Plants that build battery packs, solar panels and car parts move loads of up to 50 kg between conveyors and fixtures. They need a four-axis SCARA robot arm on a pedestal that carries, lowers and turns such loads through two shifts a day, indoors at 5 to 40 °C. Frames and pallets stand close by, so nothing on the arm may catch on them. A raised load must stay up when the power fails.

The pedestal takes four M16 bolts on a 200 mm square. Grippers clamp on a 32 mm round shaft, with the load's centre 150 mm below the shaft's end. They use two 15-core lines, a network line, two 6 mm air tubes and one of 8 mm, all fed in at the robot's rear. An existing cabinet feeds 220 V motors rated 4,750 W in total, and slows each axis near its ends.

The maker builds machines and plans 500 arms a year. Its plastic moulds cannot have lifters.

| Target | Value |
|---|---|
| Payload | 50 kg |
| Working radius, in front | 400 to 1,200 mm |
| Swing at full reach | at least ±140° |
| Vertical stroke | 400 mm |
| Shaft end over the pedestal | from 250 mm down to 0 |
| 90° swing, 50 kg, full reach | 1.5 s |
| Sideways speed, 50 kg, full reach, any height | 3 m/s |
| Vertical speed | 1 m/s |
| Half turn of a 2 kg m² load | 1 s |
| Repeatability | ±0.05 mm |
| Height over the pedestal | 1,300 mm at most |
| Mass | 145 kg at most |
| Works cost without cabinet | €12,000 at most |

**Design reasoning**

**What 50 kg at 1.2 m asks**

The swing sizes the shoulder. Turning 90° in 1.5 s, half speeding up and half slowing down, takes 4 × 1.57 / 1.5² = 2.8 rad/s². The load alone is 50 × 1.2² = 72 kg m². I estimate about as much again for the arm and its drives, 140 in all, so the shoulder needs 140 × 2.8 = 390 N m.

The side force sizes the vertical shaft. At 3 m/s with both joints turning equally, each runs at 3 / 1.8 = 1.67 rad/s. The load then feels 3 × 1.67² = 8.3 m/s², or 417 N, and with the shaft lowered this acts far below the arm.

Two equal links of 600 mm give the reach. For a given elbow angle, equal links also fold closest. At ±148° the shaft comes to 2 × 600 × cos 74° = 331 mm from the shoulder's axis.

**Getting the lines across two joints**

The cables and tubes make a bundle of 39 x 22 mm. A loose hose over the arm is cheapest, but it swings out at speed and can catch on frames. Hollow joints hide the bundle, but its diagonal needs a 45 mm bore. The motor would then have to stand beside the axis with another gear stage, which costs more.

So the shoulder and elbow motors sit on their joints' axes, each in line with a plain reducer, and the bundle goes round the reducer. A rigid C-shaped bridge carries it from the base over the inner arm, and it drops along the shoulder's axis into the arm. At the elbow it drops out underneath, crosses a second bridge and climbs into the outer arm. It hangs free for 0.66 m at the shoulder and 0.52 m at the elbow. That makes 240 and 285° of twist a metre, in cable bought for 360.

The price is a post behind the shoulder. The bridge narrows toward it, and the post's front is bevelled, so the arm still turns ±160°.

**Shoulder and elbow drives**

The shoulder has a 2 kW motor of 6.4 N m and an 81:1 cycloidal reducer. At 80% efficiency that is 415 N m continuously, against 390 needed. A 1 kW motor would give only about 205.

That smaller motor suits the elbow. While the straight arm swings, the elbow must hold about 165 N m: 100 from the load, the rest from the outer arm.

Each reducer's own main bearing carries the next link. The moving weight puts about 1,130 N m on the shoulder's. The supplier must confirm its rating of roughly 2,700.

**The shaft and its two nuts**

The 32 mm shaft is a hollow ball spline, so it slides in its nuts and turns with them. One flanged nut in the nose would see 417 N × 0.707 m = 295 N m, against a rating of 290. A second nut therefore stands on the roll pulley, 102 mm higher, and the two share the moment as a couple. About their middle the case is 316 N m, and the cabinet's planner must hold every move under 400. That limit puts about 4 kN on each nut, and the upper one is rated 20.5 kN. The grooved shaft sees 274 N m at the lower nut's end; over 2,800 mm³ that is 98 MPa, and 124 at the planner's limit. Before release, the supplier must name the bending stress that the shaft bears for life; if it is lower, the planner's limit must come down.

A 750 W motor turns the spline through a 16:1 gearhead and a 22:44 belt. The half turn needs 2 × 12.6 = 25 N m. The drive gives 40 continuously and 65 at its peak.

**Lifting within 1,300 mm**

One shaft with both screw and spline grooves would save a column, but every turn would then need both motors in step. I put a separate ball screw, 25 mm with 25 mm lead, 66 mm behind the shaft. A motor on top of it would reach 1,127 + 35 + 153 = 1,315 mm before any cover, so the 1 kW motor stands beside the tower and drives the screw's foot by a 26:40 belt.

At 1 m/s the screw turns at 2,400 rpm and the motor at 3,700. A 10 mm lead would ask 9,200 of a 5,000 rpm motor.

Load and moving parts weigh about 55 kg, or 540 N; the drive gives 1,080 N continuously. The motor's 4 N m brake holds 1,550 N before friction helps. The screw lifts 69 mm off the shaft's axis, so a profile rail with two blocks takes the moment of 37 N m. The carriage holds the shaft by its top end alone, in a pair of angular contact bearings. A 16 mm guide rod down to a tie plate below the nose would hold it there too, but both would stand free and could catch on frames, and such a rod has only a fifteenth of the shaft's stiffness.

**Castings, plates and covers**

The base stands still, so it is grey iron, which is stiff and cheap. The arms, the elbow bridge and the nose are A356 aluminium to keep moving mass down; the shoulder bridge is A356 too. At 500 a year, sand moulds with cores give hollow links without the price of large dies. This asks for draft, 2.5 mm of stock on machined faces, and openings that hold the cores.

The inner arm is a closed box with 10 mm walls and a 123 mm waist. Its two reducer seats are milled parallel, within 0.05 mm. The outer arm must be open on top for its drives, and an open trough twists. A 9 mm deck between two bulkheads closes it near the elbow, and the bolted screw housing closes it near the nose.

The lift's plates are milled from 6061, and the motor plates are laser-cut steel. Hood and tower are moulded in PC-ABS with 3.5 mm walls. A screw boss low on the hood's tall wall would undercut the core, and the moulds have no lifters, so ten small lugs are moulded apart and welded on with solvent.

**End stops**

The arm meets rubber at 161° on a steel post on the shoulder bridge, and at 149° on the elbow bridge. Rubber rings lie 1 mm beyond each end of the lift. All are drawn for slow contact, and count on the cabinet to slow each axis near its ends.

**Assembly and service**

The shoulder drive is built on the bench and lowered into the base. Inner arm, elbow drive and shoulder bridge follow, then the outer arm, elbow bridge and harness. The nose comes from below; the roll drive and the bench-built lift go in from above. The lids, hatch, hood and tower cover follow, and the user panel comes last.

The encoder cells change through a hatch under the inner arm. With the hood off, the outer arm's motors and belts are open; a new belt also needs the lift unit raised. The shoulder motor leaves through the foot, so the robot must come off a closed pedestal.

**Check against the brief**

- Payload: met by calculation, 540 N against 1,080 N in the lift.
- Radius: met in front, 331 to 1,200 mm. To the rear, the controller must keep the folded arm off the shoulder bridge. The buyer has yet to confirm that the cabinet can do this, and can limit the shaft's moment.
- Swing: met, ±160°.
- Stroke and shaft end: met, 400 mm, from 289 mm above the pedestal's face to 111 below.
- 90° swing: met, 390 N m against a peak of 1,200. Repeated without a pause, it leaves only 6% of the continuous 415 N m, on an estimated inertia, so the motor's heating is to be tested.
- Sideways speed: 3.4 m/s fully lowered, but not shown as met until the shaft's permissible stress is known. The outer arm's twist is the weak spot there: I estimate 1.5 mm at the tool under 530 N, to be tested.
- Vertical speed: met, 1.12 m/s.
- Half turn: met, 25 of 40 N m.
- Repeatability, two-shift life and the temperature range: to be tested.
- Height: met, 1,156 mm. The 144 mm left have room for the screw's brake on its top end, under a taller tower. The tower's wall passes only 32 mm from the screw's axis, so a brake over 60 mm across needs a wider tower too.
- Mass: met, 126 kg; weigh the first arm.
- Motor power: met, 4,750 W.
- Pedestal and lines: met, four M16 holes on a 200 mm square, and two 15-core lines, a network line, two 6 mm air tubes and one of 8 mm from the rear panel to the hood's.
- Load held without power: met, 1,550 against 540 N. The brake acts through the lift belt, so a broken belt would free the load. Before release, the ball screw needs a spring brake of its own, with a sensor that cuts the brake's current as soon as the belt breaks.
- Nothing to catch: missed in part. The harness runs inside, and only the shaft comes down below the nose, but the user's lines leave a panel in the hood's roof and run outside to the gripper. Before release, the lines must be guided so that they can't catch at any height or turn of the shaft.
- Cost: not costed. Plain reducers, sand moulds and laser-cut plates serve it, but quotes for 500 arms a year must be added up against the €12,000 before release.

The shoulder's stop is good for about 15 J. A 50 kg swing at the drive's top speed of 270°/s holds ½ × 140 × 4.7² = 1,550 J, so a full-speed run into it is a crash. The cabinet's slowing can't rule that out, since neither shoulder nor elbow has a brake to stop it when a motor cable breaks. Before release, the end stops and the parts that carry them must therefore be sized for full speed. The model still has the stops for slow contact, and lacks the screw's brake with its sensor and taller tower, and the guides for the user's lines. The drives' peaks of 1,200 and 600 N m also exceed the reducers' rated 1,000 and 412 N m, and the supplier must confirm the short-time limits.

design.py (build123d, millimetres) builds the pieces and their assembly, and ends with product, the parts list, where each made piece names the folder of its shop programs. Its other words: bodies: what moves as one, the first standing still; joins: how the copies of a body hold; joints: a tree, each at 0 in the pose drawn; stops: copies that meet at the end of a range; couples: gears, screws, belts and cables; cables: drawn only; order: each copy with the way it comes from, and how far; show: about six seconds of the product at work; stands: false if it is held, hung or bolted down; mounted: what a wall, door or bench holds; carries: the load of its use; yearly: how many are made in a year; spec: the ratings, loads, sizes and flows of such a product; drives: what moves each axis; tools: tool points with their payload; unit: two parts of one bought reducer or screw; tolerances: datums, sizes and fits that matter, by piece. Part 1 of 5:

FILE: design.py
"""Four-axis SCARA robot, 1200 mm reach, 400 mm stroke, 50 kg payload.

Each link's pieces have their origin on the floor, under the link's own joint axis; the nose and the
lift's pieces have it under the quill. Small round pieces stand on their own z = 0.
"""

import functools
import math
from bisect import bisect
from collections import namedtuple

from build123d import *


# Axes
INNER_LENGTH = 600
OUTER_LENGTH = 600
SHOULDER_RANGE = 160
ELBOW_RANGE = 148
STROKE = 400
ROLL_RANGE = 360

# Shop sizes
STOCK = 2.5  # machining stock on castings
DRAFT = 1.1  # on the faces of castings
# Most inside corners of castings and mouldings are drawn without their fillets
LEAD_IN = 0.5
SHEET = 1.52
PANEL = 1.9
PLATE = 6.35
PLAY = 0.04  # on the diameter of a pilot in its seat
PITCH = {3: 0.5, 4: 0.7, 5: 0.8, 6: 1, 8: 1.25, 10: 1.5, 12: 1.75}
CLEARANCE = {3: 3.4, 4: 4.5, 5: 5.5, 6: 6.6, 8: 9, 10: 11, 16: 18}
Pin = namedtuple("Pin", "d length nose")  # a dowel or diamond pin, and how far it stands out
DIAMOND_PLAY = 0.08  # on a diamond pin's nose; with lands a quarter of its diameter wide, it takes 0.14 of error in pitch

# Base
FOOT_SIDE = 242
FOOT_CORNER = 15
FOOT_TOP = 28
FOOT_RELIEF = 5
FOOT_PAD = 52
FOOT_BOLTS = 200  # square for four M16 floor bolts
FOOT_DOWELS = (62, 111)
FOOT_SEAT = (19, 1.5)  # for a floor bolt's washer, open to the corner: radius, depth
FLOOR_OPENING = 170  # the shoulder motor comes out through it
FLOOR_COVER = (196, 184)  # diameter, circle of its screws
COLUMN_FOOT_R = 115
COLUMN_R = 110
BASE_TOP = 299
SADDLE_R = 120
SADDLE_EDGE = ((-80, 268), (78, 22))  # x and z of two points on its slanted edge
SADDLE_BLEND = 34
BASE_WALL = 12
BASE_FLOOR = 15
BASE_CEILING = 274
BOX_FRONT = -FOOT_SIDE / 2  # joint between base and rear box
BOX_WINDOW = (70, 72, 222)  # width, foot and head of the cable window
BOX_SCREWS = (10, 45, 254)  # y and both heights
BOX_DOWELS = (52, 150)
BOX_PIN = Pin(8, 24, 12)

# Shoulder bridge
HEAD_R = 90
HEAD_BOTTOM = 479
BEAM_BOTTOM = 485
BEAM_FLOOR = 492
BEAM_TOP = 516
LID_TOP = 535
BRIDGE_WEDGE = 9.5  # half angle of the plan
BRIDGE_WALL = 6
BRIDGE_BACK = 7.5  # the rear wall, tapped through for the covers' screws
BOX_REAR = -266
BOX_BOTTOM = 3
BOX_EDGE = 271
BOX_TOP = 289
BOX_BEVEL = 24
BOX_ROUND = 6  # of its lower edges
BOX_FLANGE = 13
KNEE = (232, 298)
POST_REAR = -340
POST_EDGE = -330
POST_FRONT = -294
SHOULDER_LID_X = (-54, -171, -284)
SHOULDER_LID_ANGLE = 35
PANEL_Z = (8, 226)
PANEL_WIDTH = 80
PANEL_OPENING = (58, 13, 218)  # width, foot, head
POST_COVER_WIDTH = 58
POST_COVER_TOP = 504
RIVET_HOLES = (-245, (62.5, 125))  # for the rating plate
SEAT_DEPTH = 0.8  # of the seats for sheet covers
STOP_SEAT = 302
STOP_PLATE = (-243, -140, 315)  # rear, front, top
STOP_HEAD = (-275, 323)  # rear, top
STOP_TONGUE = (-246, 354)  # front, top
STOP_WIDTH = 48
STOP_BEVEL = 4
STOP_CHIN = 8  # bevel under the back of its head
STOP_RAMP = 10  # behind its seat on the bridge
TONGUE_WIDTH = 9  # at its front
TONGUE_FLANK = (24.5, 24)  # length, and the angle at which it lies along the inner arm's flank
TONGUE_FILLET = 4.76
STOP_PAD = (21, 22, 6)  # the inner arm meets it at 161 degrees
STOP_SCREW_SEAT = 310
STOP_SCREWS = ((-228, -155), 14)
STOP_DOWEL = (12, 10, 10)  # spring pins in drilled holes, round two of these screws, drawn closed: outside, bore, length
STOP_DOWEL_DEPTH = 6.5  # in the bridge
ACCESS_PLUG = (20, 10, 10)  # DIN 906, over each of these screws: thread, length, key
ACCESS_TOP = 496
BOX_EARTH = (24, (32, 58))  # a screw for each earth wire: y and both heights
MARK_PAD = (44, 14, 5)  # length, height, rise of a calibration pad
MARK_PITCH = 30
SHOULDER_MARK_Z = 493
ELBOW_MARK_Z = 333
ZERO_PIN = (5, 78.5)  # under each lid, a pin drops through the bridge into the inner arm at 0 degrees: diameter, radius

# Inner arm
ARM_BOTTOM = 302
ARM_TOP = 474  # of both bosses and the pads for the lifting eyes: the arm lies on them while the shoulder's seat is milled
ELBOW_R = 90
ELBOW_BOTTOM = 348
ARM_WALL = 10
ARM_TANGENTS = (78, 104)  # where the flank leaves each boss
ARM_WAIST = ((150, 83), (250, 69), (330, 62), (410, 61.5), (500, 72))
ARM_CREASE = ((-110, 377), (0, 377), (200, 379), (330, 381), (420, 385), (480, 392), (530, 406), (580, 436), (620, 445), (700, 445))
ARM_SCOOP = ((-110, 21), (60, 21), (250, 17), (450, 15), (520, 9), (578, 0), (700, 0))
SCOOP_CURVE = ((0, 0), (0.2, 0.5), (0.5, 0.86), (1, 1.02))  # share of the height, share of the depth
ARM_BELLY = ((0, 297), (40, 305), (100, 314), (170, 323), (235, 331), (365, 349), (430, 355), (490, 358), (530, 356), (565, 348), (600, 339))
BELLY_BLEND = ((0, 1), (9, 12, 25), (40, 22))  # into the skirt: out from it, up from its rim, radius
ARM_BACK = ((0, 484), (50, 476), (100, 471), (150, 470), (450, 470), (520, 472), (560, 476), (600, 484))
ARM_CROWN = ((0, 1), (70, 5), (150, 9), (260, 14), (430, 14), (520, 8), (570, 2), (600, 1))  # fall of the back, 60 off the middle
EYE_X = (136, 406)
EYE_D = 24
EYE_THREAD = 20  # for the 17 mm shank of a DIN 580 M10 eye
EYE_BOSS = 30
SKIRT_BORE = 204
SKIRT_CEILING = 340
SHOULDER_FACE = 345  # reducer's output face
SHOULDER_WEB = 367
RECESS_BORE = 164
RECESS_FLOOR = 453
ELBOW_FACE = 448  # reducer's output face
ELBOW_WEB = 428
BOSS_OPENING = 130
GREASE_POCKET = (52, 14)  # diameter, depth
SHOULDER_PLUG_Z = 354
ELBOW_PLUG_Z = 441
HATCH_X = 300
HATCH_SIZE = (108, 88)
HATCH_SCREWS = (84, 74)
HATCH_OPENING = ((88, 60), (58, 72))  # a cross
ARM_FIXTURE_R = 80
ARM_EARTH = (HATCH_X + 16, -26)

# Elbow bridge
TRAY_R = 88
TRAY_WEDGE = 11.7
TRAY_BOTTOM = 315
TRAY_FLOOR = 338
TRAY_TOP = 346
TRAY_LID_BOTTOM = 288
TRAY_POST = (193, 236)
TRAY_CORNER = 22
POST_FILLET = 3
TRAY_BEVEL = (36, 212)  # half width of the post's back, x where the bevel meets the side
ELBOW_BUFFER = (24, 56, 12)  # on each bevel; the inner arm meets it at 149 degrees
ELBOW_BUFFER_AT = (12, 381)  # along the bevel, z
BUFFER_RECESS = 4
POST_WALL = 8
TRAY_NECK = (27, 44)  # cable way at the top of the post
TRAY_SCREWS = ((204, 223), 32)
TRAY_DOWEL_Y = 38.5
TRAY_PIN = Pin(5, 16, 8)
TRAY_CAP = 38  # solid top of the post
ELBOW_LID_X = (76, 184)
ELBOW_LID_ANGLE = 110

# Lids and sleeves
LID_WALL = 3
LID_EDGE = 12
LID_DRAFT = 2
SHOULDER_LID_RUN = 54  # over which a lid rounds down to its narrow end
ELBOW_LID_RUN = 28
LID_HOLE = 4.8  # ISO 273 coarse
NOTCH_WIDTH = 10
LID_SCREW_INSET = 9
SLEEVE_FLANGE = 148
SLEEVE_SKIRT = 126
SLEEVE_BORE = 66
SLEEVE_HEIGHT = 24
SLEEVE_WALL = 2.5
SLEEVE_LIP = 7
SLEEVE_SCREWS = 69  # radius

# Outer arm
BOSS_BOTTOM = 476
OUTER_BOTTOM = 483
OUTER_FLOOR = 492
SEAM = 599
LIP = (4, 2.5, 1)  # the hood slips over it: height, inset, chamfer
REAR_R = 98
NOSE_R = 87.5
OUTER_WALL = 7
OUTER_CREASE = ((-98, 513), (0, 515), (157, 521), (303, 528), (448, 543), (595, 569), (661, 582), (688, 587))
CREASE_INSET = ((-98, 6), (0, 6), (157, 4.5), (300, 3.5), (450, 2.5), (600, 1), (688, 0.4))
KEEL_INSET = ((-98, 8.5), (0, 8.5), (157, 12), (300, 15), (600, 18.5), (688, 18.5))
KEEL_CURVE = ((0, 1), (0.35, 0.78), (0.7, 0.39), (1, 0))  # share of the height, share of the inset
HOOD_SCREW_X = (157, 303, 448, 595)
HOOD_SCREW_ANGLE = 110
HOOD_SCREW_INSET = 11
HOOD_SCREW_SEAT = 572
HOOD_SCREW_HOLE = 5.8  # ISO 273 coarse
HOOD_BOSS = 21  # round each of these screws
CHANNEL_WIDTH = 12
REAR_CHANNEL_TOP = 527
ELBOW_BOSS_TOP = 504
CASE_SPOT_FACE = 19.05  # under each of the elbow reducer's screws
NOSE_PAD = (30, 484, 522, 75)  # width, bottom, top, reach from the quill
NOSE_PAD_HOLES = 20
SERVICE_X = 348
SERVICE_PLUG = (36, 4, 30)  # collar, its height, thread
PAD_WIDTH = 16
PAD_RISE = 4
POST_PAD = (194, 234, 22, 45)  # under the elbow bridge's screws: x from, x to, y from, y to
MOTOR_PAD_Y = 58
HOUSING_PAD_Y = 66.5
RIB = (8, 516, 61.5)  # width, top, y
WEBS = (554, (342, 394, 425, 448))  # they tie the pads to the walls, and the ribs rise to them between the pads: top, x
DECK = (86, 190, 574)  # with a bulkhead at each end it closes the arm's section against twist: x from, x to, top
DECK_WALL = 9  # thicker than the bulkheads, so that it feeds its bosses as they freeze
DECK_WINDOW = (56, 518, 552)  # in both bulkheads, for the core: width, foot, head
DECK_HOLE = 44  # for the core
DECK_SEAT = 576  # of the harness bracket and the elbow motor's clip
RIM = (21, 10)  # a flange inside the lip, where the section is open: width from the outside, thickness
RIM_NOTCH = 38  # round each belt eccentric's screw, so that a 19 mm socket goes straight down at any setting
GYRO_AT = (120, 53)
GYRO_Z = 582
OUTER_EARTH = (174, (44, 63))  # x and both y
PULLEY_RELIEFS = ((72, 490), (36, 487))  # in the floor, under the gearhead's pulley and its washer: diameter, z

# Hood and tower
HOOD_WALL = 3.5
BEAD_TOP = 610
BEAD_RISE = 1.5
HOOD_DRAFT = 1.1
HOOD_CREASE = ((-98, 701), (140, 701), (245, 684), (400, 655), (600, 622), (688, 613))
HOOD_LEAN = ((-98, 6), (150, 6), (300, 0), (688, 0))  # of the wall above the crease
HOOD_ROOF = ((-110, 752), (-70, 763), (-20, 768), (40, 769), (150, 769), (227, 765), (328, 750), (422, 731), (510, 706), (600, 673), (647, 652), (688, 630), (710, 616))
HOOD_CROWN = 14  # fall of the roof, 90 off the middle
HOOD_EDGE = 7
HOOD_HUMP = (380, 736, 36)  # level ridge that runs into the tower's foot: start, top, half width
TOWER_SPAN = 74  # between the centres of its round ends
COLLAR_R = (76, 73.5)  # at the roof, at the step
COLLAR_FILLET = 8
STEP_Z = 791  # over the quill
STEP_SLOPE = 3.7
STEP_FLARE = 20
TOWER_R = (62.5, 56)
TOWER_ROOF = ((-145, 1151), (-100, 1156), (-60, 1156), (-20, 1148), (20, 1133), (56, 1112), (75, 1098))
TOWER_CROWN = 7  # fall of the roof, 56 off the middle
TOWER_EDGE = 5
NECK_TOP = 851
NECK_WALL = 3
NECK_GAP = 0.25
NECK_RIB = (12, 1.3)  # behind each insert: width, rise
TOWER_SCREWS = (145, 836)  # at the back: angle to each side, z
SCALLOP = ((10, 945), (17, 915), (27, 895), (42, 877), (63, 862))  # edge of the recess in the tower's front
SCALLOP_DEPTH = 4
SCALLOP_BLEND = 7
USER_PANEL_X = 80
USER_PANEL = (196, 84)
USER_SCREWS = (178, 66)
USER_SEAT = 763.5
LUG_HEIGHT = 13
LUG_PLATE = (20, 30)  # width, height
LUG_FLAT = 0.6  # depth of the flats for the two rear lugs
LUG_KEY = (2, 2.5, 20)  # a rib of the hood, which the lug's fork slides onto: width, rise, foot over the lip
GLUE_GAP = 0.05

# Nose and quill
NOSE_STEPS = ((68, 440), (47, 415), (35, 385))  # radius, underside
NOSE_SPIGOT = (106, 4)
NOSE_PLAY = 0.14
NOSE_SCREW_R = 59
NOSE_SCREW_SEAT = 452
NOSE_COUNTERBORE = 11
QUILL_D = 32
QUILL_BORE = 16
QUILL_TIP = 289
QUILL_GROOVES = (20, 160, 200, 340)
GROOVE_R = 2.4
GROOVE_DEPTH = 1.4
SPLINE_RING = (100, 462, 17)  # diameter, seat, height
SPLINE_BOLTS = 86
SPLINE_BODY = (52, 396)  # diameter, lower end
SPLINE_HUB = (68, 496)  # diameter, top
FlangedNut = namedtuple("FlangedNut", "body length flange flange_high bolts")
UPPER_NUT = FlangedNut(50, 80, 77, 10, 62)  # a second spline nut of size 32; it turns with the first, and the two take the quill's moment as a couple
QUILL_MARK = (4, 15)  # dimple for the gauge that is screwed to the nose's pad: diameter, height over the tip

# Drives
Reducer = namedtuple("Reducer", "case flange flange_at flange_high bolts bolt_count output output_bolts output_size output_count pilot adapter_bolts length ring")
SHOULDER_REDUCER = Reducer(170, 200, 27, 22, 186, 12, 140, 108, 10, 12, 120, 154, 73, 128)  # cycloidal, size 100
ELBOW_REDUCER = Reducer(130, 160, 38, 16, 146, 10, 106, 78, 8, 10, 88, 116, 66, 94)  # cycloidal, size 42
REDUCER_RATIO = 81
Motor = namedtuple("Motor", "frame flange pilot bolts screw shaft shaft_length stator brake encoder rotor")
SHOULDER_MOTOR = Motor(130, 14, 110, 145, 8, 22, 55, 160, 0, 32, 76)  # 130 frame, 2 kW
ELBOW_MOTOR = Motor(80, 10, 70, 90, 6, 19, 35, 98, 0, 22, 46)  # 80 frame, 1 kW
LIFT_MOTOR = Motor(80, 10, 70, 90, 6, 19, 35, 98, 33, 22, 46)  # 80 frame, 1 kW with brake
ROLL_MOTOR = Motor(80, 10, 70, 90, 6, 19, 35, 82, 33, 22, 46)  # 80 frame, 750 W with brake
MOTOR_PILOT = 3  # height
SHAFT_SHOULDER = (25, 4, 8)  # of motors and gearhead: diameter, height over the flange, depth in it
MOTOR_PLUG = (14, 14, 24, 8.5)  # rise, width, length, offset
ADAPTER_HEIGHT = 26
ADAPTER_SPIGOT = 3.5
ADAPTER_BORE = 40
SPIGOT_PLAY = 0.02
OUTPUT_DOWEL = Pin(8, 26, 10)  # a diamond pin in the inner arm, which clocks a carrier and leaves the centring to its pilot
KNOCK_OUT = 5  # a hole behind that pin, for a drift
GREASE_OUTLET = (6, 35)  # in an adapter's spigot: diameter, radius
GREASE_WAYS = (5, 22.5)  # between a reducer's gears, drawn as three plain holes: diameter, radius
CARRIER_RISE = 7  # of a reducer's output over its case
PINION = (24, 15)  # diameter, depth under the output face
SEAL = (35, 52, 7)  # DIN 3760 A
O_RING = 2.5
O_RING_GROOVE = (3.4, 1.95)
OUTPUT_RING = 60  # bore; it lies inside the output screws, so that no grease reaches their holes
GEAR_SEAL = (11, 6.7, 1)  # bonded seal for M6: outside, bore, height
Key = namedtuple("Key", "width length depth")  # DIN 6885 A
MOTOR_KEY = Key(6, 25, 3.5)
SCREW_KEY = Key(5, 20, 3)
KEY_END = 4  # from the shaft's end
Gearhead = namedtuple("Gearhead", "body length pilot bolts shaft shaft_length")
GEARHEAD = Gearhead(80, 72, 60, 70, 20, 36)  # planetary, size 80
GEARHEAD_RATIO = 16
Belt = namedtuple("Belt", "pitch width teeth small large back land groove depth edge z")
LIFT_BELT = Belt(5, 20, 100, 26, 40, 1.17, 0.57, 3.3, 2.2, 0.45, 541)  # HTD 5M
ROLL_BELT = Belt(8, 25, 115, 22, 44, 1.55, 0.69, 5.2, 3.4, 0.8, 508)  # HTD 8M
GROOVE_FLARE = 6  # of an HTD groove's flanks
PULLEY_FLANGE = 1.5
PULLEY_HUB = 30
END_WASHER = (26, 4.76)  # clamps a pulley against its shaft's shoulder
ROLL_PLATE_Z = 524
LIFT_PLATE_Z = 559
MOTOR_PLATE = (84, 136)
PLATE_SCREWS = 52  # along the arm
PLATE_TRAVEL = (6, 2)  # of a motor in its slots: to slip the belt on, to tighten it
Eccentric = namedtuple("Eccentric", "cam cam_high flats height throw")
ECCENTRIC = Eccentric(18, 7, 19, 13, 3)  # turned in a notch of a motor's plate, it tightens the belt
GEARHEAD_PLATE_BORE = 40
ROLL_PULLEY_Z = (494, 508, 522)  # underside, top of the web, top
ROLL_PULLEY_BORES = (36, 84)
ROLL_PULLEY_BOLTS = 52
ROLL_PULLEY_SINK = (9.5, 5.5)  # for the heads of these screws, under the upper spline nut: diameter, depth

# Lift
SCREW_AT = (-66, -21)  # off the middle, to leave room for the rail
SCREW_D = 25
SCREW_LEAD = 25
SCREW_END = (17, 529, 553.5)  # drive end: diameter, from, to
BallNut = namedtuple("BallNut", "body length flange flange_high flats bolts sink sink_depth")
BALL_NUT = BallNut(47, 64, 74, 12, 56, 60, 11, 6.5)  # its flange is counterbored, so that no head meets the retainer's
NUT_PLAY = 0.6  # the nut centres on its screw, and takes thrust alone
BALL_NUT_ANGLES = (30, 150, 210, 330)
SCREW_BEARING = (20, 42, 12)  # 7004 and 6004
QUILL_BEARING = (25, 47, 12)  # 7005
SCREW_LOCK_NUT = (20, 1, 32, 6)  # KM4: thread, pitch, outside, height
QUILL_LOCK_NUT = (25, 1.5, 38, 7)  # KM5
HOUSING_Z = (562, 578, 590)  # underside, top of the plate, top of the boss
HOUSING_X = (-180, -106, -22)  # the plate also closes the outer arm's section: rear, where it widens, front
HOUSING_HALF = (66, 73)  # at the rear, at the front
HOUSING_LOBE = (10, 54)  # under the frame's front: x, y
HOUSING_SCREWS = ((-169, -141), (-87, -33))  # in the rear pads, in the front pads
HOUSING_PIN = Pin(6, 20, 10)
BELT_WINDOW = (34, 54, 12, 8)  # over the middle of the lift belt's far span, for a finger and a tension meter: length, width, corner, y
HOUSING_BOSS = 54  # square
NUT_SPACER = (26, 20.1, 5.5)  # it brings the screw's lock nut out under the housing, where a socket goes on: outside, bore, height
RETAINER = PLATE
RETAINER_D = 66
RETAINER_BOLTS = 57
RING_SHOULDER = 3  # how far a shoulder or retainer covers an outer ring
NIP = 0.8  # by which a bearing pair stands out of its seat: more than rings and seat scatter, so the retainer always clamps
LIFT_BUFFER = (48, 30, 12)  # one ring at each end of the stroke: outside, bore, height
BUFFER_BOSS = 12  # under each ring, on the screw's retainer and on the top plate
OVERTRAVEL = 1
Rail = namedtuple("Rail", "width height waist pitch screw depth")
RAIL = Rail(15, 15, 11, 60, 5, 8)  # profile rail of size 15, tapped from below
Block = namedtuple("Block", "width height gap length steel bolts screw depth")
BLOCK = Block(34, 28, 4.3, 61.4, 39.4, 26, 4, 5)  # its standard block
RAIL_AT = (-50, 44)  # the middle of its seat
RAIL_SEAT = (17, 2.5)  # a groove, whose rear flank is the rail's datum: width, depth
RAIL_OVERRUN = 9  # past each end of the frame, so that the blocks stay on it while a buffer gives
RAIL_ROOM = 1  # behind these ends, in the housing and the top plate
BLOCK_Z = (-22, 42)  # of the blocks' middles, from the carriage's underside
BLOCK_ROOM = (3, 10)  # round a block that overruns into the top plate or the housing, and the depth in the housing
FRAME_X = (-112, -74, -30, 8)  # of the rear flange, the web and the front flange
FRAME_Y = (22, 25, 51)  # inside of the rear flange and of the front flange, outside
FRAME_ROUNDS = (36, 54)  # radii round the quill and inside the tower's back
FRAME_GROOVE = (12, 3)  # for the heads of the rail's screws: width, depth
FRAME_SCREWS = ((-104, 29), (-82, 42), (-22, 40), (1, 43.5))  # the top plate takes the first three
FRAME_DOWELS = ((-90, 30), (-10.5, 43))
FRAME_PIN = Pin(6, 20, 10)
CARRIAGE_R = (12, 11, 28.5, 33)  # beside the blocks, and round the ball nut's screws, the ball nut and the quill
CARRIAGE_HEIGHT = 40
CARRIAGE_LEG = (8, 4, 3, 6)  # thickness; width and rise of the blocks' datum shoulder; reach past the outer screws
BLOCK_SINK = (8, 4.4)  # for the heads of the blocks' screws: diameter, depth
TOP_PLATE = (16, 28, 8.5)  # thickness, radii round the bearing and round a screw

# Harness, panels and boards
TRUNK = (39, 22)  # width and depth of the bundle
TRUNK_BEND = 34
TWIST_RUN = 56  # the bundle is free this far on each side of a joint's axis
CLAMP_BAND = (68, 16)
CLAMP_SCREWS = 56
SHOULDER_CLAMP = (-260, 499)  # x, seat
ARM_CLAMP_Z = 446
ELBOW_CLAMP = (160, 332)
SAG = (170, 394)  # the bundle hangs slack in the inner arm: to x, at z
EXIT_CLAMP = (200.5, 527)  # where the bundle enters the outer arm, level with the roll motor's plate: x of its seat, z
BRACKET = (62, 172, 54, 60)  # the trough that carries the user panel's slack: x from, x to, inside width, height
BRACKET_RELIEF = 4
BRACKET_SCREWS = ((98, 164), 21)
CLINCH_NUT = (5.4, 0.9, 7.9, 2)  # M4: shank and its length, body and its height
Clip = namedtuple("Clip", "d width band liner hole reach end")
CABLE_CLIP = Clip(14, 12, 0.8, 1.5, 5.3, 15, 21)  # DIN 3016
ELBOW_CLIP = (116, -73)  # of its screw, on the deck
LIFT_CLIP = (273, 81)  # of its screw, on the rim
LEAST_BEND = 3  # radius of a line's bends, in its diameters
ARCH = (616, 32)  # on which the user's lines turn into the trough: z, radius
SERVICE_LOOP = (76, 166, 18)  # an S of slack that lies in the trough: x from, x to, radius of its rear bend
BOX_RISE = -154  # the bundle gathers at the rear box's front, so that the rear panel comes off by 150 with its lines on
BOX_LOOP = (-222, -180)  # the slack of the lines that stay in the base stands between these x
PowerSocket = namedtuple("PowerSocket", "length width flange body height screws cutout tail lever")
POWER_SOCKET = PowerSocket(93, 43.4, 4, 73, 29, (32, 83), (35, 60), 18, 6)  # heavy-duty bulkhead housing of size 10 B
Fitting = namedtuple("Fitting", "flange flange_high front front_high bore thread pitch tail flats nut")
ROUND_SOCKET = Fitting(42, 4, 34, 18, 29, 32, 1.5, 20, 36, 5)
SOCKET_FLAT = 15.2  # on its thread, against turning
NETWORK_SOCKET = Fitting(20, 3, 16, 4, 12, 16, 1.5, 15, 19, 3)  # M12, IEC 61076-2-101
SMALL_UNION = Fitting(18, 4, 12, 7, 6, 14, 1, 22, 17, 4)  # for 6 mm tube
LARGE_UNION = Fitting(20, 4, 14, 7, 8, 16, 1, 24, 19, 4)  # for 8 mm tube
LAMP = Fitting(14, 2, 8, 3.5, 0, 12, 1, 24, 15, 2.5)
BUTTON = Fitting(14, 1.5, 9, 2, 0, 12, 0.75, 18, 14, 3)
D_SUB = (39.2, 12.6, 33.3)  # shell A, IEC 60807-3: flange and screw centres
D_SUB_SHELL = (27.5, 10.7, 4)  # behind the flange
D_SUB_CUTOUT = (29, 11.6)
D_SUB_TAIL = 12
JACK_POST = (5.5, 5, 6, 3.5)  # M3, for the plug's locking screws: flats, height, stud, depth of thread
REAR_POWER = (0, 61)
REAR_SIGNAL = (0, 131)
REAR_D_SUBS = ((-22, 174), (22, 174))  # upright
REAR_NETWORK = (0, 165)
REAR_LARGE_UNION = (0, 188)
REAR_SMALL_UNIONS = ((-13, 207), (13, 207))
REAR_EARTH = (-23.5, 76)
USER_D_SUBS = ((-12, 17), (42, 17))
USER_NETWORK = (-58, 17)
USER_LARGE_UNION = (8, -16)
USER_SMALL_UNIONS = ((36, -16), (62, -16))
USER_LAMP = (-58, -16)
USER_BUTTON = (-28, -16)
USER_EARTH = (73, 17)
EARTH_STUD = (5, 12)  # self-clinching, flush outside
Terminal = namedtuple("Terminal", "hole palm thickness length tube bore barrel")
TERMINAL = Terminal(5.3, 10, 0.8, 19, 4, 2.4, 5)  # DIN 46234 for one wire of 2.5 mm2, M5
SPRING_WASHER = (9.2, 5.6, 1.2)  # DIN 127 B for M5, pressed flat
BOARD = 1.6
BATTERY_BOARD = (80, 54)
CELL_Y = 9.25
HOLDER_PEGS = (23.25, 6, 2.6)  # of an AA cell holder: x, y, hole
GYRO_BOARD = (56, 44)
BATTERY_PLUG = (-34, 9)
GYRO_PLUG = (20, 0)
BOARD_HOLE_INSET = 4.5
STANDOFF = (4.2, 8)


# Geometry helpers

LOW = (Align.CENTER, Align.CENTER, Align.MIN)
UP, DOWN = (0, 0, 1), (0, 0, -1)


def sin(angle):
    return math.sin(math.radians(angle))


def cos(angle):
    return math.cos(math.radians(angle))


def tan(angle):
    return math.tan(math.radians(angle))


def curve(rows):
    """A smooth function through (x, value) rows that never overshoots them."""
    xs, values = zip(*rows)
    rates = [(v1 - v0) / (x1 - x0) for (x0, v0), (x1, v1) in zip(rows, rows[1:])]
    slopes = [rates[0], *(2 * a * b / (a + b) if a * b > 0 else 0 for a, b in zip(rates, rates[1:])), rates[-1]]

    def value(x):
        k = min(max(bisect(xs, x) - 1, 0), len(rates) - 1)
        step = xs[k + 1] - xs[k]
        t = min(max((x - xs[k]) / step, 0), 1)
        ends = (1 + 2 * t) * (1 - t) ** 2 * values[k] + t * t * (3 - 2 * t) * values[k + 1]
        return ends + step * t * (1 - t) * ((1 - t) * slopes[k] - t * slopes[k + 1])

    return value


def polar(radius, angles, z=0, x=0):
    return [(x + radius * cos(a), radius * sin(a), z) for a in angles]


def spaced(count, first=0):
    return [first + k * 360 / count for k in range(count)]


def paired(xs, y, z=0):
    return [(x, side * y, z) for x in xs for side in (-1, 1)]


def grid(length, width, z=0, x=0):
    return paired((x - length / 2, x + length / 2), width / 2, z)


def lifted(points, z):
    return [(p[0], p[1], z) for p in points]


def oval(x0, r0, x1, r1):
    """Two circles on the x axis, joined by their tangents."""
    lean = math.degrees(math.asin((r0 - r1) / (x1 - x0)))
    (ax, ay), (bx, by) = [(x + r * sin(lean), r * cos(lean)) for x, r in ((x0, r0), (x1, r1))]
    return [
        Edge.make_line((ax, -ay), (bx, -by)),
        Edge.make_three_point_arc((bx, -by), (x1 + r1, 0), (bx, by)),
        Edge.make_line((bx, by), (ax, ay)),
        Edge.make_three_point_arc((ax, ay), (x0 - r0, 0), (ax, -ay)),
    ]


def halved(plan):
    """An oval with each round end parted at its tip."""
    side, front, back, rear = plan
    return [side, front.trim(0, 0.5), front.trim(0.5, 1), back, rear.trim(0, 0.5), rear.trim(0.5, 1)]


def rounded(corners, grow=0):
    """A polygon of anticlockwise (x, y) or (x, y, radius) corners, moved outward by grow."""
    points, pieces = [Vector(*c[:2]) for c in corners], []
    for k, corner in enumerate(corners):
        a, b = (points[k] - points[k - 1]).normalized(), (points[(k + 1) % len(points)] - points[k]).normalized()
        turn = math.degrees(math.atan2(a.cross(b).Z, a.dot(b)))
        outward = Vector(a.Y + b.Y, -a.X - b.X).normalized()
        tip = points[k] + outward * (grow / cos(turn / 2))
        radius = max(corner[2] + math.copysign(1, turn) * grow, 0.5) if len(corner) > 2 else 0
        run, bulge = radius * tan(abs(turn) / 2), radius * (1 / cos(turn / 2) - 1)
        pieces.append((tip - a * run, tip - outward * math.copysign(bulge, turn), tip + b * run, radius))
    edges = []
    for (start, middle, end, radius), following in zip(pieces, pieces[1:] + pieces[:1]):
        edges += [Edge.make_three_point_arc(start, middle, end)] if radius else []
        edges += [Edge.make_line(end, following[0])] if (following[0] - end).length > 1e-6 else []
    return Wire(edges)


def oblong(x0, x1, y0, y1, radius=0):
    return [(x, y, radius) if radius else (x, y) for x, y in ((x0, y0), (x1, y0), (x1, y1), (x0, y1))]


def both_sides(side):
    return side + [(x, -y, r) for x, y, r in side[::-1]]


def prism(outline, z0, z1, plane=Plane.XY):
    wire = outline if isinstance(outline, Wire) else Wire(outline) if isinstance(outline[0], Edge) else rounded(outline)
    return Solid.extrude(plane.offset(z0) * Face(wire), plane.z_dir * (z1 - z0))


def stacked(*levels, plane=Plane.XY):
    """Straight flanks between outlines, given as (z, wire)."""
    return Solid.make_loft([plane.offset(z) * wire for z, wire in levels], ruled=True)


def drafted(corners, z0, z1, angle=1.0, plane=Plane.XY):
    """A pad that narrows from z0 to z1."""
    return stacked((z0, rounded(corners)), (z1, rounded(corners, -abs(z1 - z0) * tan(angle))), plane=plane)


def crowned(corners, half):
    """A side profile in x and z, drafted both ways from the parting at y = 0."""
    narrow = rounded(corners, -half * tan(DRAFT))
    return stacked((-half, narrow), (0, rounded(corners)), (half, narrow), plane=Plane.XZ)


def slab(corners, half):
    """A side profile in x and z, without draft."""
    return prism(corners, -half, half, Plane.XZ)


def turned(corners, x=0, y=0):
    """A profile in radius and z, revolved about an upright axis."""
    return Pos(x, y) * Solid.revolve(Plane.XZ * Face(rounded(corners)), 360, Axis.Z)


def disc(d, z0, z1, x=0, y=0):
    return Solid.make_cylinder(d / 2, abs(z1 - z0), Plane(origin=(x, y, min(z0, z1))))


def seat(d, mouth, floor, x=0, y=0, lead=LEAD_IN):
    """The room of a bore with a lead-in at its mouth."""
    way = math.copysign(1, floor - mouth)
    return turned([(0, mouth), (d / 2 + lead, mouth), (d / 2, mouth + way * lead), (d / 2, floor), (0, floor)], x, y)


def rail(plan, section):
    """A plan's outline in space: section(spot, inward) tells how far inward each spot moves, and to which z."""

    def point(edge, t):
        spot, way = edge.position_at(t), edge.tangent_at(t)
        inward = Vector(-way.Y, way.X)
        inset, z = section(spot, inward)
        return spot + inward * inset + Vector(0, 0, z)

    edges = []
    for edge in plan:
        count, step = 30 if edge.length > 400 else 12 if edge.length > 40 else 4, 1e-4
        ways = [(point(edge, t + step) - point(edge, t)) / (step * count) for t in (0, 1 - step)]
        points = [point(edge, k / count) for k in range(count + 1)]
        edges.append(Edge.make_spline(points, ways, parameters=list(range(count + 1)), scale=False))
    return Wire(edges)


def level(plan, height, inset=0.0):
    """A rail whose height and inset are numbers, or functions of x."""
    return rail(plan, lambda spot, _: [v(spot.X) if callable(v) else v for v in (inset, height)])


def blend(plan, corners):
    """Rails that round a corner: corners(spot, inward) gives the start, the corner and the end, each as (inset, z)."""
    mix = lambda t, a, b, c: [(1 - t) ** 2 * p + 2 * t * (1 - t) * q + t * t * r for p, q, r in zip(a, b, c)]
    return [rail(plan, lambda spot, inward: mix(k / 4, *corners(spot, inward))) for k in range(5)]


def sheath(*bands, lid=None):
    """A solid lofted through bands of rails; neighbouring bands share a rail. lid closes a last rail that isn't flat."""
    faces = [face for band in bands for face in Shell.make_loft(band, ruled=len(band) == 2).faces()]
    return Solid(Shell([Face(bands[0][0]), *faces, *(lid or [Face(bands[-1][-1])])])).fix()


def roofing(rows, fall, at, wall):
    """Height of a crowned roof, or with wall of its underside."""
    line = curve(rows)
    return lambda p: line(p.X) - fall * (p.Y / at) ** 2 - wall * math.hypot(1, line(p.X + 0.5) - line(p.X - 0.5), 2 * fall * p.Y / at**2)


def domed(plan, bands, roof, inset, edge, reach):
    """Walls that rise from bands, round over by edge at the given inset, and close along the roof at reach inside the plan."""

    def shoulder(spot, inward):
        d = inset(spot.X)
        return (d, roof(spot + inward * d) - edge), (d, roof(spot + inward * d)), (d + edge, roof(spot + inward * (d + edge)))

    def slope(share):
        return lambda spot, inward: (d := (1 - share) * (inset(spot.X) + edge) + share * reach, roof(spot + inward * d))

    eaves = blend(plan, shoulder)
    crown = [eaves[-1], *(rail(plan, slope(k / 5)) for k in range(1, 6))]
    ridge = sorted(crown[-1].edges(), key=lambda e: e.center().Y)
    pairs = [(a, min(ridge, key=lambda e: (e.center() - Vector(a.center().X, -a.center().Y, a.center().Z)).length)) for a in ridge if a.center().Y < -0.1]
    lid = [Face.make_surface_from_curves(a, b.reversed(reconstruct=True)) for a, b in pairs]
    return sheath(*bands, [bands[-1][-1], eaves[0]], eaves, crown, lid=lid)


def vault(rows, fall, at, back, shift=0.0, half=125, ridge=0.0):
    """All that lies between a crowned surface and the level back. rows give its middle line; it falls by fall(x) at y = at."""
    line, (x0, x1), sections = curve(rows), (rows[0][0], rows[-1][0]), []
    for k in range(25):
        x = x0 + (x1 - x0) * k / 24
        z = line(x) + shift * math.hypot(1, line(x + 0.5) - line(x - 0.5))
        bow = (fall(x) if callable(fall) else fall) * (half / at) ** 2
        low = z - bow - ridge * half
        if ridge:
            crown = [Edge.make_bezier((x, 0, z), (x, s * half / 2, z - ridge * half / 2), (x, s * half, low)) for s in (-1, 1)]
        else:
            crown = [Edge.make_bezier((x, -half, low), (x, 0, z + bow), (x, half, low))]
        corners = [(x, half, low), (x, half, back), (x, -half, back), (x, -half, low)]
        sections.append(Wire([*crown, *(Edge.make_line(a, b) for a, b in zip(corners, corners[1:]))]))
    return Solid.make_loft(sections)


def wedge(radius, angle, end, corner=0.0, inset=0.0):
    """Plan of a bridge: a round head on the joint's axis, whose sides close in by angle toward x = end."""
    way, r = math.copysign(1, end), radius - inset
    end -= way * inset
    root, tip = Vector(way * r * sin(angle), r * cos(angle)), Vector(end, r / cos(angle) - abs(end) * tan(angle))
    flip = lambda p: Vector(p.X, -p.Y)
    wire = Wire([Edge.make_three_point_arc(root, (-way * r, 0), flip(root)), Edge.make_line(flip(root), flip(tip)), Edge.make_line(flip(tip), tip), Edge.make_line(tip, root)])
    return wire.fillet_2d(corner - inset, [v for v in wire.vertices() if abs(v.X - end) < 1e-6]) if corner > inset else wire


def wedge_side(radius, angle, x):
    return radius / cos(angle) - abs(x) * tan(angle)


def facing(point, way):
    """The place whose z axis points along way."""
    return Plane(origin=point, z_dir=way).location


class Holes(namedtuple("Holes", "at way d depth thread through pitch sink", defaults=(False, False, None, 0))):
    """Like holes, from the points at along way. depth is that of the thread or of the full diameter; sink is a countersink's diameter."""

    @property
    def step(self):
        return self.pitch or PITCH[self.d]

    @property
    def drill(self):
        return round(self.d - self.step + 0.01, 1) if self.thread else self.d

    @property
    def drilled(self):
        return self.depth + (2 * self.step if self.thread and not self.through else 0)

    def rooms(self):
        r, core = self.d / 2, self.drill / 2
        mouth = [(self.sink / 2, -0.01), (self.sink / 2, 0), (r, self.sink / 2 - r)] if self.sink else [(r, -0.01)]
        pilot = [(core, self.depth), (core, self.drilled)] if self.drilled > self.depth else []
        tip = self.depth if self.through else self.drilled + core / tan(59)
        room = turned([(0, -0.01), *mouth, (r, self.depth), *pilot, (0, tip)])
        return [facing(point, self.way) * room for point in self.at]


def tapped(at, way, size, depth, **more):
    return Holes(at, way, size, depth, thread=True, **more)


def cleared(at, way, size, depth, **more):
    return Holes(at, way, CLEARANCE[size], depth, through=True, **more)


def rooms(*groups):
    return [room for group in groups for room in group.rooms()]


# Base

SHOULDER_CASE_ANGLES = spaced(SHOULDER_REDUCER.bolt_count, 15)
BOX_HALF = wedge_side(HEAD_R, BRIDGE_WEDGE, BOX_FRONT)
BOX_SCREW_AT = [(BOX_FRONT, side * BOX_SCREWS[0], z) for z in BOX_SCREWS[1:] for side in (-1, 1)]
BOX_DOWEL_AT = paired([BOX_FRONT], *BOX_DOWELS)
FLOOR_HOLES = cleared(grid(FOOT_BOLTS, FOOT_BOLTS), UP, 16, FOOT_TOP)
FOOT_DOWEL_HOLES = Holes(grid(2 * FOOT_DOWELS[0], 2 * FOOT_DOWELS[1], FOOT_RELIEF), UP, 8, FOOT_TOP - FOOT_RELIEF, through=True)
BASE_CASE_HOLES = tapped(polar(SHOULDER_REDUCER.bolts / 2, SHOULDER_CASE_ANGLES, BASE_TOP), DOWN, 8, 16)
BASE_BOX_HOLES = tapped(BOX_SCREW_AT, (1, 0, 0), 8, 14.5)
BASE_DOWEL_HOLES = Holes(BOX_DOWEL_AT, (1, 0, 0), BOX_PIN.d, BOX_PIN.length - BOX_PIN.nose)
BASE_COVER_HOLES = tapped(polar(FLOOR_COVER[1] / 2, spaced(4), FOOT_RELIEF), UP, 4, BASE_FLOOR - FOOT_RELIEF, through=True)
SHOULDER_OUTLET_Z = SHOULDER_FACE - SHOULDER_REDUCER.length - ADAPTER_HEIGHT / 2
BASE_ACCESS_HOLE = tapped([(0, COLUMN_R + 1, SHOULDER_OUTLET_Z)], (0, -1, 0), ACCESS_PLUG[0], BASE_WALL + 3, through=True, pitch=1.5)  # a drain hose reaches the grease outlet through it

def column_radius(z):
    return COLUMN_FOOT_R + (COLUMN_R - COLUMN_FOOT_R) * (z - FOOT_TOP) / (BASE_TOP - FOOT_TOP)


def base_neck(rear, draft=0.0):
    """The block that joins the column to the rear box."""

    def plan(z, side):
        flank = [(rear - (BOX_TOP - z) * tan(draft), -side), (BOX_FRONT, -side), (-96, -side - 4, 14), (-74, -side - 18), (-50, -side)]
        return z, rounded(flank + [(c[0], -c[1], *c[2:]) for c in flank[::-1]])

    lean = (BOX_EDGE - FOOT_RELIEF) * tan(DRAFT) / 2
    return stacked(plan(FOOT_RELIEF, BOX_HALF + lean), plan(BOX_EDGE, BOX_HALF - lean), plan(BOX_TOP, BOX_HALF - BOX_BEVEL))


@functools.cache
def base_skin():
    half, top = FOOT_SIDE / 2, BASE_TOP + STOCK
    (x0, z0), (x1, z1) = SADDLE_EDGE
    edge = lambda x: z0 + (z1 - z0) * (x - x0) / (x1 - x0)
    ring = [Edge.make_three_point_arc((0, s * SADDLE_R), (-s * SADDLE_R, 0), (0, -s * SADDLE_R)) for s in (1, -1)]
    lean = lambda z: (z - FOOT_TOP) * tan(DRAFT)
    rails = [level(ring, -60, lean(-60)), level(ring, edge, lambda x: lean(edge(x))), level(ring, lambda x: edge(x) + SADDLE_BLEND, lambda x: 7 + lean(edge(x) + SADDLE_BLEND)), level(ring, 400, 30)]
    saddle = sheath(rails[:2], rails[1:3], rails[2:]) & turned([(0, FOOT_TOP - 2), (130, FOOT_TOP - 2), (130, BOX_EDGE - 10), (100, BOX_TOP), (0, BOX_TOP)])
    with BuildPart() as skin:
        add(drafted(oblong(-half, half, -half, half, FOOT_CORNER), FOOT_RELIEF, FOOT_TOP, DRAFT))
        pad = drafted([(half - FOOT_PAD, half - FOOT_PAD, 6), (half, half - FOOT_PAD), (half, half, FOOT_CORNER), (half - FOOT_PAD, half)], FOOT_RELIEF, -STOCK, DRAFT)
        washer = drafted(oblong(FOOT_BOLTS / 2 - FOOT_SEAT[0], FOOT_SIDE, FOOT_BOLTS / 2 - FOOT_SEAT[0], FOOT_SIDE, FOOT_SEAT[0]), FOOT_TOP - FOOT_SEAT[1], FOOT_TOP + 1, -20)
        with PolarLocations(0, 4):
            add(pad)
            add(washer, mode=Mode.SUBTRACT)
        add(turned([(0, FOOT_TOP - 1), (COLUMN_FOOT_R + 4.5, FOOT_TOP - 1), (COLUMN_FOOT_R + 4.5, FOOT_TOP), (COLUMN_FOOT_R, FOOT_TOP, 4.4), (column_radius(top), top), (0, top)]))
        add(saddle)
        add(base_neck(BOX_FRONT - STOCK))
    return skin.part


def base_room():
    bore, low, high = SHOULDER_REDUCER.case / 2 - STOCK, COLUMN_FOOT_R - BASE_WALL, COLUMN_R - BASE_WALL
    width, foot, head = BOX_WINDOW
    with BuildPart() as room:
        add(turned([(0, FOOT_RELIEF), (FLOOR_OPENING / 2, FOOT_RELIEF), (FLOOR_OPENING / 2, BASE_FLOOR), (low, BASE_FLOOR, 6), (high, BASE_CEILING, 6), (bore, BASE_CEILING), (bore, BASE_TOP + STOCK), (0, BASE_TOP + STOCK)]))
        add(prism(oblong(-width / 2, width / 2, foot, head, 12), BOX_FRONT - 10, -80, Plane.YZ))
    return room.part


def make_base():
    with BuildPart() as base:
        add(base_skin())
        add(base_room(), mode=Mode.SUBTRACT)
        add(prism(oblong(BOX_FRONT, FOOT_SIDE, -FOOT_SIDE, FOOT_SIDE), 0, BASE_TOP), mode=Mode.INTERSECT)
        add(seat(SHOULDER_REDUCER.case, BASE_TOP, BASE_CEILING - 1), mode=Mode.SUBTRACT)
        add(rooms(FLOOR_HOLES, FOOT_DOWEL_HOLES, BASE_CASE_HOLES, BASE_BOX_HOLES, BASE_DOWEL_HOLES, BASE_COVER_HOLES, BASE_ACCESS_HOLE), mode=Mode.SUBTRACT)
    return base.part


# Shoulder bridge, with the rear box

def lid_screws(r, angle, xs, head_angle, flat=0):
    """Where a lid's screws stand, each with the direction in which its notch opens."""
    along = [((x, side * wedge_side(r, angle, x)), side * (90 - math.copysign(angle, x))) for x in xs for side in (-1, 1)]
    return along + [(((r - flat) * cos(a), (r - flat) * sin(a)), a) for a in (-head_angle, head_angle)]


SHOULDER_LID_SCREWS = lid_screws(HEAD_R - LID_SCREW_INSET, BRIDGE_WEDGE, SHOULDER_LID_X, SHOULDER_LID_ANGLE)
SLEEVE_ANGLES = (0, 120, 240)
PANEL_SEAT = BOX_REAR + SEAT_DEPTH
POST_SEAT = POST_REAR + SEAT_DEPTH
KNEE_ANGLE = math.degrees(math.atan2(BOX_REAR - POST_REAR, KNEE[1] - KNEE[0]))  # from upright
KNEE_WAY = Vector(-sin(KNEE_ANGLE), 0, cos(KNEE_ANGLE))
KNEE_IN = Vector(cos(KNEE_ANGLE), 0, sin(KNEE_ANGLE))
KNEE_CORNER = Vector(POST_SEAT, 0, KNEE[1] + SEAT_DEPTH * tan(KNEE_ANGLE / 2))
KNEE_COVER = 88  # length of the post cover's lower leg
PANEL_SCREW_AT = [(PANEL_SEAT, side * (PANEL_WIDTH / 2 - 5), z) for z in (PANEL_Z[0] + 8, sum(PANEL_Z) / 2, PANEL_Z[1] - 8) for side in (-1, 1)]
POST_SCREW_Y = POST_COVER_WIDTH / 2 - 5
POST_SCREW_Z = (345, 440)
KNEE_SCREW = 48  # down the knee from its corner
BRIDGE_LID_HOLES = tapped(lifted([p for p, _ in SHOULDER_LID_SCREWS], BEAM_TOP), DOWN, 4, 10)
BRIDGE_SLEEVE_HOLES = tapped(polar(SLEEVE_SCREWS, SLEEVE_ANGLES, BEAM_FLOOR - 1), DOWN, 4, BEAM_FLOOR - HEAD_BOTTOM, through=True)
BRIDGE_CLAMP_HOLES = tapped(paired([SHOULDER_CLAMP[0]], CLAMP_SCREWS / 2, SHOULDER_CLAMP[1]), DOWN, 4, 8)
BRIDGE_BOX_HOLES = cleared(BOX_SCREW_AT, (-1, 0, 0), 8, BOX_FLANGE)
BRIDGE_DOWEL_HOLES = Holes(BOX_DOWEL_AT, (-1, 0, 0), BOX_PIN.d, BOX_FLANGE, through=True)
BRIDGE_PANEL_HOLES = tapped(PANEL_SCREW_AT, (1, 0, 0), 4, BRIDGE_BACK, through=True)
BRIDGE_POST_HOLES = tapped([(POST_SEAT, side * POST_SCREW_Y, z) for z in POST_SCREW_Z for side in (-1, 1)], (1, 0, 0), 4, BRIDGE_BACK, through=True)
BRIDGE_KNEE_HOLES = tapped([tuple(KNEE_CORNER - KNEE_WAY * KNEE_SCREW + Vector(0, side * POST_SCREW_Y)) for side in (-1, 1)], tuple(KNEE_IN), 4, BRIDGE_BACK, through=True)
BRIDGE_STOP_HOLES = tapped(paired(*STOP_SCREWS, STOP_SEAT), DOWN, 8, 24.5)
BRIDGE_STOP_DOWELS = Holes(BRIDGE_STOP_HOLES.at[::3], DOWN, STOP_DOWEL[0], STOP_DOWEL_DEPTH)
BRIDGE_ZERO_HOLE = Holes([(ZERO_PIN[1], 0, BEAM_FLOOR + 1)], DOWN, ZERO_PIN[0], BEAM_FLOOR + 3 - HEAD_BOTTOM, through=True)
BRIDGE_ACCESS_HOLES = tapped(paired(*STOP_SCREWS, ACCESS_TOP), DOWN, ACCESS_PLUG[0], ACCESS_TOP + 1 - BEAM_BOTTOM, through=True, pitch=1.5)
BRIDGE_EARTH_HOLES = tapped([(BOX_FRONT - BOX_FLANGE, side * BOX_EARTH[0], z) for side in (1, -1) for z in BOX_EARTH[1]], (1, 0, 0), 5, BOX_FLANGE, through=True)
BRIDGE_RIVET_HOLES = Holes([(RIVET_HOLES[0], -wedge_side(HEAD_R, BRIDGE_WEDGE, RIVET_HOLES[0]), z) for z in RIVET_HOLES[1]], (sin(BRIDGE_WEDGE), cos(BRIDGE_WEDGE), 0), 2.5, 3.5)
BRIDGE_MARK_HOLES = tapped([(x, -HEAD_R - MARK_PAD[2], SHOULDER_MARK_Z) for x in (-MARK_PITCH / 2, MARK_PITCH / 2)], (0, 1, 0), 5, 6)


def mark_pad(radius, z):
    length, height, rise = MARK_PAD
    return drafted(oblong(-length / 2, length / 2, z - height / 2, z + height / 2, height / 2 - 0.5), radius - 6, radius + rise, 2, Plane.XZ)


def bridge_window(grow=0.0):
    """The opening of the C, which flares toward both sides."""
    far = HEAD_R + 40
    inner = [(POST_FRONT + 22, BOX_TOP, 14), (far, BOX_TOP), (far, BEAM_BOTTOM), (POST_FRONT, BEAM_BOTTOM, 14), (POST_FRONT, BOX_TOP + 26, 14)]
    outer = [(BOX_REAR - 22, BOX_EDGE - 1, 30), (far, BOX_EDGE - 1), (far, BEAM_BOTTOM + 1.6), (POST_EDGE - 1, BEAM_BOTTOM + 1.6, 22), (POST_EDGE - 1, BOX_TOP + 28, 50)]

    def section(corners, side, inset, more):
        angle = BRIDGE_WEDGE if side else 0
        plane = Plane(origin=(0, side * (HEAD_R / cos(angle) - inset), 0), x_dir=(cos(angle), side * sin(angle), 0), z_dir=(side * sin(angle), -cos(angle), 0))
        return plane * rounded([(c[0] / cos(angle), *c[1:]) for c in corners], grow + more)

    shoulder, rim = BOX_BEVEL + grow / 2, grow / 2 - 1
    wires = [section(outer, -1, rim, 0), section(inner, -1, shoulder, 1), section(inner, 0, 0, -0.4), section(inner, 1, shoulder, 1), section(outer, 1, rim, 0)]
    return Solid.make_loft(wires, ruled=True)


def bridge_profile(front):
    """The side view before the C is opened."""
    top, far = BEAM_TOP + STOCK + 1, HEAD_R + 10
    return [(BOX_REAR, BOX_BOTTOM, 5), (front, BOX_BOTTOM), (front, 400), (far, 400), (far, top), (POST_REAR, top), (POST_REAR, KNEE[1], 12), (BOX_REAR, KNEE[0], 6)]


@functools.cache
def shoulder_bridge_skin():
    (rear, front, _), top = STOP_PLATE, STOP_SEAT + STOCK
    with BuildPart() as skin:
        add(prism(wedge(HEAD_R, BRIDGE_WEDGE, POST_REAR - 10), BOX_BOTTOM - 0.5, LID_TOP))
        fillet(skin.faces().sort_by(Axis.Z)[0].edges(), BOX_ROUND)
        add(crowned(bridge_profile(BOX_FRONT + STOCK + 1), 100), mode=Mode.INTERSECT)
        add(bridge_window(), mode=Mode.SUBTRACT)
        add(disc(2 * HEAD_R, HEAD_BOTTOM - 5, BEAM_FLOOR) & crowned(oblong(-100, 100, HEAD_BOTTOM - 0.5, LID_TOP), 100))
        add(crowned([(rear - STOP_RAMP, BOX_EDGE), (front, BOX_EDGE, 3), (front, top, 3), (rear + STOCK, top, 3), (rear - STOP_RAMP, BOX_TOP - 2)], STOP_WIDTH / 2 - 1))
        add(mark_pad(HEAD_R, SHOULDER_MARK_Z))
    return skin.part


@functools.cache
def cover_seats():
    """The shallow flat seats of the rear panel and the post cover."""
    low = KNEE_CORNER - KNEE_WAY * (KNEE_COVER + 1.5)
    out, deep = low - KNEE_IN * 20, low + KNEE_IN * 10
    post = crowned([(out.X, out.Z), (deep.X, deep.Z), (POST_SEAT + 10, KNEE[1] + 10), (POST_SEAT + 10, POST_COVER_TOP + 1.5), (POST_REAR - 20, POST_COVER_TOP + 1.5), (POST_REAR - 20, KNEE[1] - 10)], POST_COVER_WIDTH / 2 + 1)
    foot = KNEE_CORNER - KNEE_WAY * 120
    post -= slab([(foot.X, foot.Z), (-200, foot.Z), (-200, LID_TOP), (POST_SEAT, LID_TOP), (POST_SEAT, KNEE_CORNER.Z, 4)], 60)
    panel = crowned(oblong(BOX_REAR - 20, BOX_REAR + 10, PANEL_Z[0] - 1.5, PANEL_Z[1] + 1.5), PANEL_WIDTH / 2 + 1)
    return [post, panel - slab(oblong(PANEL_SEAT, 0, 0, BASE_TOP), 60)]


@functools.cache
def shoulder_bridge_room():
    wall, (width, foot, head) = BRIDGE_WALL, BOX_WINDOW
    front, top, back = BOX_FRONT - BOX_FLANGE, BEAM_TOP + STOCK + 2, BRIDGE_BACK
    side = [(BOX_REAR + back, BOX_BOTTOM + wall, 4), (front, BOX_BOTTOM + wall, 4), (front, 400), (HEAD_R, 400), (HEAD_R, top), (POST_REAR + back, top), (POST_REAR + back, KNEE[1] + 3, 6), (BOX_REAR + back, KNEE[0] + 3, 10)]
    bosses = [disc(14, BEAM_BOTTOM, LID_TOP, *point) for point, _ in SHOULDER_LID_SCREWS]
    bosses += [disc(17, BOX_TOP - 19, STOP_SEAT, *point[:2]) for point in BRIDGE_STOP_HOLES.at]
    bosses += [prism(oblong(x - 15, x + 15, -STOP_SCREWS[1] - 15, STOP_SCREWS[1] + 15, 14), BEAM_BOTTOM, ACCESS_TOP) for x in STOP_SCREWS[0]]
    opening = POST_COVER_WIDTH / 2 - 11
    with BuildPart() as room:
        add(prism(wedge(HEAD_R, BRIDGE_WEDGE, POST_REAR - 20, inset=wall), 0, LID_TOP))
        add(slab(side, 100), mode=Mode.INTERSECT)
        add(bridge_window(wall - 0.5), mode=Mode.SUBTRACT)
        add(disc(2 * HEAD_R, HEAD_BOTTOM, BEAM_FLOOR + 1), mode=Mode.SUBTRACT)
        add(bosses, mode=Mode.SUBTRACT)
        add(prism(oblong(SHOULDER_CLAMP[0] - 9, SHOULDER_CLAMP[0] + 9, -36, 36, 4), BEAM_BOTTOM, SHOULDER_CLAMP[1] + 2), mode=Mode.SUBTRACT)
        add(disc(SLEEVE_SKIRT - 2 * STOCK, HEAD_BOTTOM - 2, BEAM_TOP))
        add(prism(oblong(-width / 2, width / 2, foot, head, 12), front - 1, BOX_FRONT + 8, Plane.YZ))
        add(prism(oblong(-PANEL_OPENING[0] / 2, PANEL_OPENING[0] / 2, *PANEL_OPENING[1:], 6), BOX_REAR - 2, BOX_REAR + 15, Plane.YZ))
        add(prism(oblong(-opening, opening, KNEE[0] + 10, POST_COVER_TOP - 10, 6), POST_REAR - 2, BOX_REAR, Plane.YZ) - slab([(c[0] + 3, c[1] + 1) for c in side], 100))
        add(cover_seats())
    return room.part


def make_shoulder_bridge():
    with BuildPart() as bridge:
        add(shoulder_bridge_skin())
        add(shoulder_bridge_room(), mode=Mode.SUBTRACT)
        add(slab(oblong(2 * POST_REAR, 2 * HEAD_R, BEAM_TOP, LID_TOP), 120), mode=Mode.SUBTRACT)
        add(slab(oblong(BOX_FRONT, 0, 0, BASE_TOP), 120), mode=Mode.SUBTRACT)
        add(slab(oblong(STOP_PLATE[0] - 1, STOP_PLATE[1] + 1, STOP_SEAT, STOP_PLATE[2]), STOP_WIDTH), mode=Mode.SUBTRACT)
        add(disc(SLEEVE_FLANGE + 1, BEAM_FLOOR - 1, BEAM_TOP), mode=Mode.SUBTRACT)
        add(seat(SLEEVE_SKIRT + 0.6, BEAM_FLOOR - 1, HEAD_BOTTOM - 2), mode=Mode.SUBTRACT)
        add(prism(oblong(SHOULDER_CLAMP[0] - 10, SHOULDER_CLAMP[0] + 10, -37, 37), SHOULDER_CLAMP[1], BEAM_TOP), mode=Mode.SUBTRACT)
        add(rooms(BRIDGE_LID_HOLES, BRIDGE_SLEEVE_HOLES, BRIDGE_CLAMP_HOLES, BRIDGE_BOX_HOLES, BRIDGE_DOWEL_HOLES, BRIDGE_ACCESS_HOLES, BRIDGE_EARTH_HOLES), mode=Mode.SUBTRACT)
        add(rooms(BRIDGE_PANEL_HOLES, BRIDGE_POST_HOLES, BRIDGE_KNEE_HOLES, BRIDGE_STOP_HOLES, BRIDGE_MARK_HOLES, BRIDGE_RIVET_HOLES), mode=Mode.SUBTRACT)
        add(rooms(BRIDGE_STOP_DOWELS, BRIDGE_ZERO_HOLE), mode=Mode.SUBTRACT)
    return bridge.part


# Inner arm

SHOULDER_OUTPUT_ANGLES = spaced(SHOULDER_REDUCER.output_count, 15)
ELBOW_OUTPUT_ANGLES = spaced(ELBOW_REDUCER.output_count)
belly = curve(ARM_BELLY)
HATCH_SLOPE = math.degrees(math.atan2(belly(HATCH_X + 50) - belly(HATCH_X - 50), 100))
HATCH_PLANE = Plane(origin=(HATCH_X, 0, belly(HATCH_X) + 1.5), x_dir=(cos(HATCH_SLOPE), 0, sin(HATCH_SLOPE)), z_dir=(-sin(HATCH_SLOPE), 0, cos(HATCH_SLOPE)))
ARM_SHOULDER_HOLES = cleared(polar(SHOULDER_REDUCER.output_bolts / 2, SHOULDER_OUTPUT_ANGLES, SHOULDER_FACE), UP, 10, SHOULDER_WEB + STOCK - SHOULDER_FACE)
ARM_ELBOW_HOLES = cleared(polar(ELBOW_REDUCER.output_bolts / 2, ELBOW_OUTPUT_ANGLES, ELBOW_FACE, INNER_LENGTH), DOWN, 8, ELBOW_FACE + STOCK - ELBOW_WEB)
ARM_FIXTURE_HOLES = [  # through the shoulder's web and top, to screw the arm down for milling; the bridge covers them
    cleared(polar(ARM_FIXTURE_R, (-25, 25), z), way, 6, depth) for z, way, depth in ((SKIRT_CEILING, UP, SHOULDER_WEB - SKIRT_CEILING), (ARM_TOP, DOWN, 2 * ARM_WALL))
]
ARM_EARTH_HOLE = tapped([(*ARM_EARTH, ARM_CLAMP_Z)], UP, 5, 11)
ARM_EYE_HOLES = tapped([(x, 0, ARM_TOP) for x in EYE_X], DOWN, 10, EYE_THREAD)
ARM_OUTPUTS = (([(0, SHOULDER_REDUCER.output_bolts / 2, SHOULDER_FACE)], ARM_SHOULDER_HOLES), ([(INNER_LENGTH, ELBOW_REDUCER.output_bolts / 2, ELBOW_FACE)], ARM_ELBOW_HOLES))
ARM_DOWEL_HOLES = [Holes(at, holes.way, OUTPUT_DOWEL.d, OUTPUT_DOWEL.length - OUTPUT_DOWEL.nose) for at, holes in ARM_OUTPUTS]
ARM_KNOCK_HOLES = [Holes(at, holes.way, KNOCK_OUT, holes.depth, through=True) for at, holes in ARM_OUTPUTS]
ARM_ZERO_HOLES = [Holes([(ZERO_PIN[1], 0, ARM_TOP)], DOWN, ZERO_PIN[0], 6), Holes([(INNER_LENGTH - ZERO_PIN[1], 0, ELBOW_BOTTOM)], UP, ZERO_PIN[0], 6)]
GREASE_INLETS = ((0, COLUMN_R, SHOULDER_PLUG_Z), (INNER_LENGTH, ELBOW_R, ELBOW_PLUG_Z))  # the grease crosses each reducer to the outlet in its adapter
ARM_PLUG_HOLES = tapped([(x, -r, z) for x, r, z in GREASE_INLETS], (0, 1, 0), 12, 14.5, pitch=1.5, sink=16)
ARM_GREASE_HOLES = [Holes([(x, 16 - r, z)], (0, 1, 0), 8, r - 14 - GREASE_POCKET[0] / 2, through=True) for x, r, z in GREASE_INLETS]
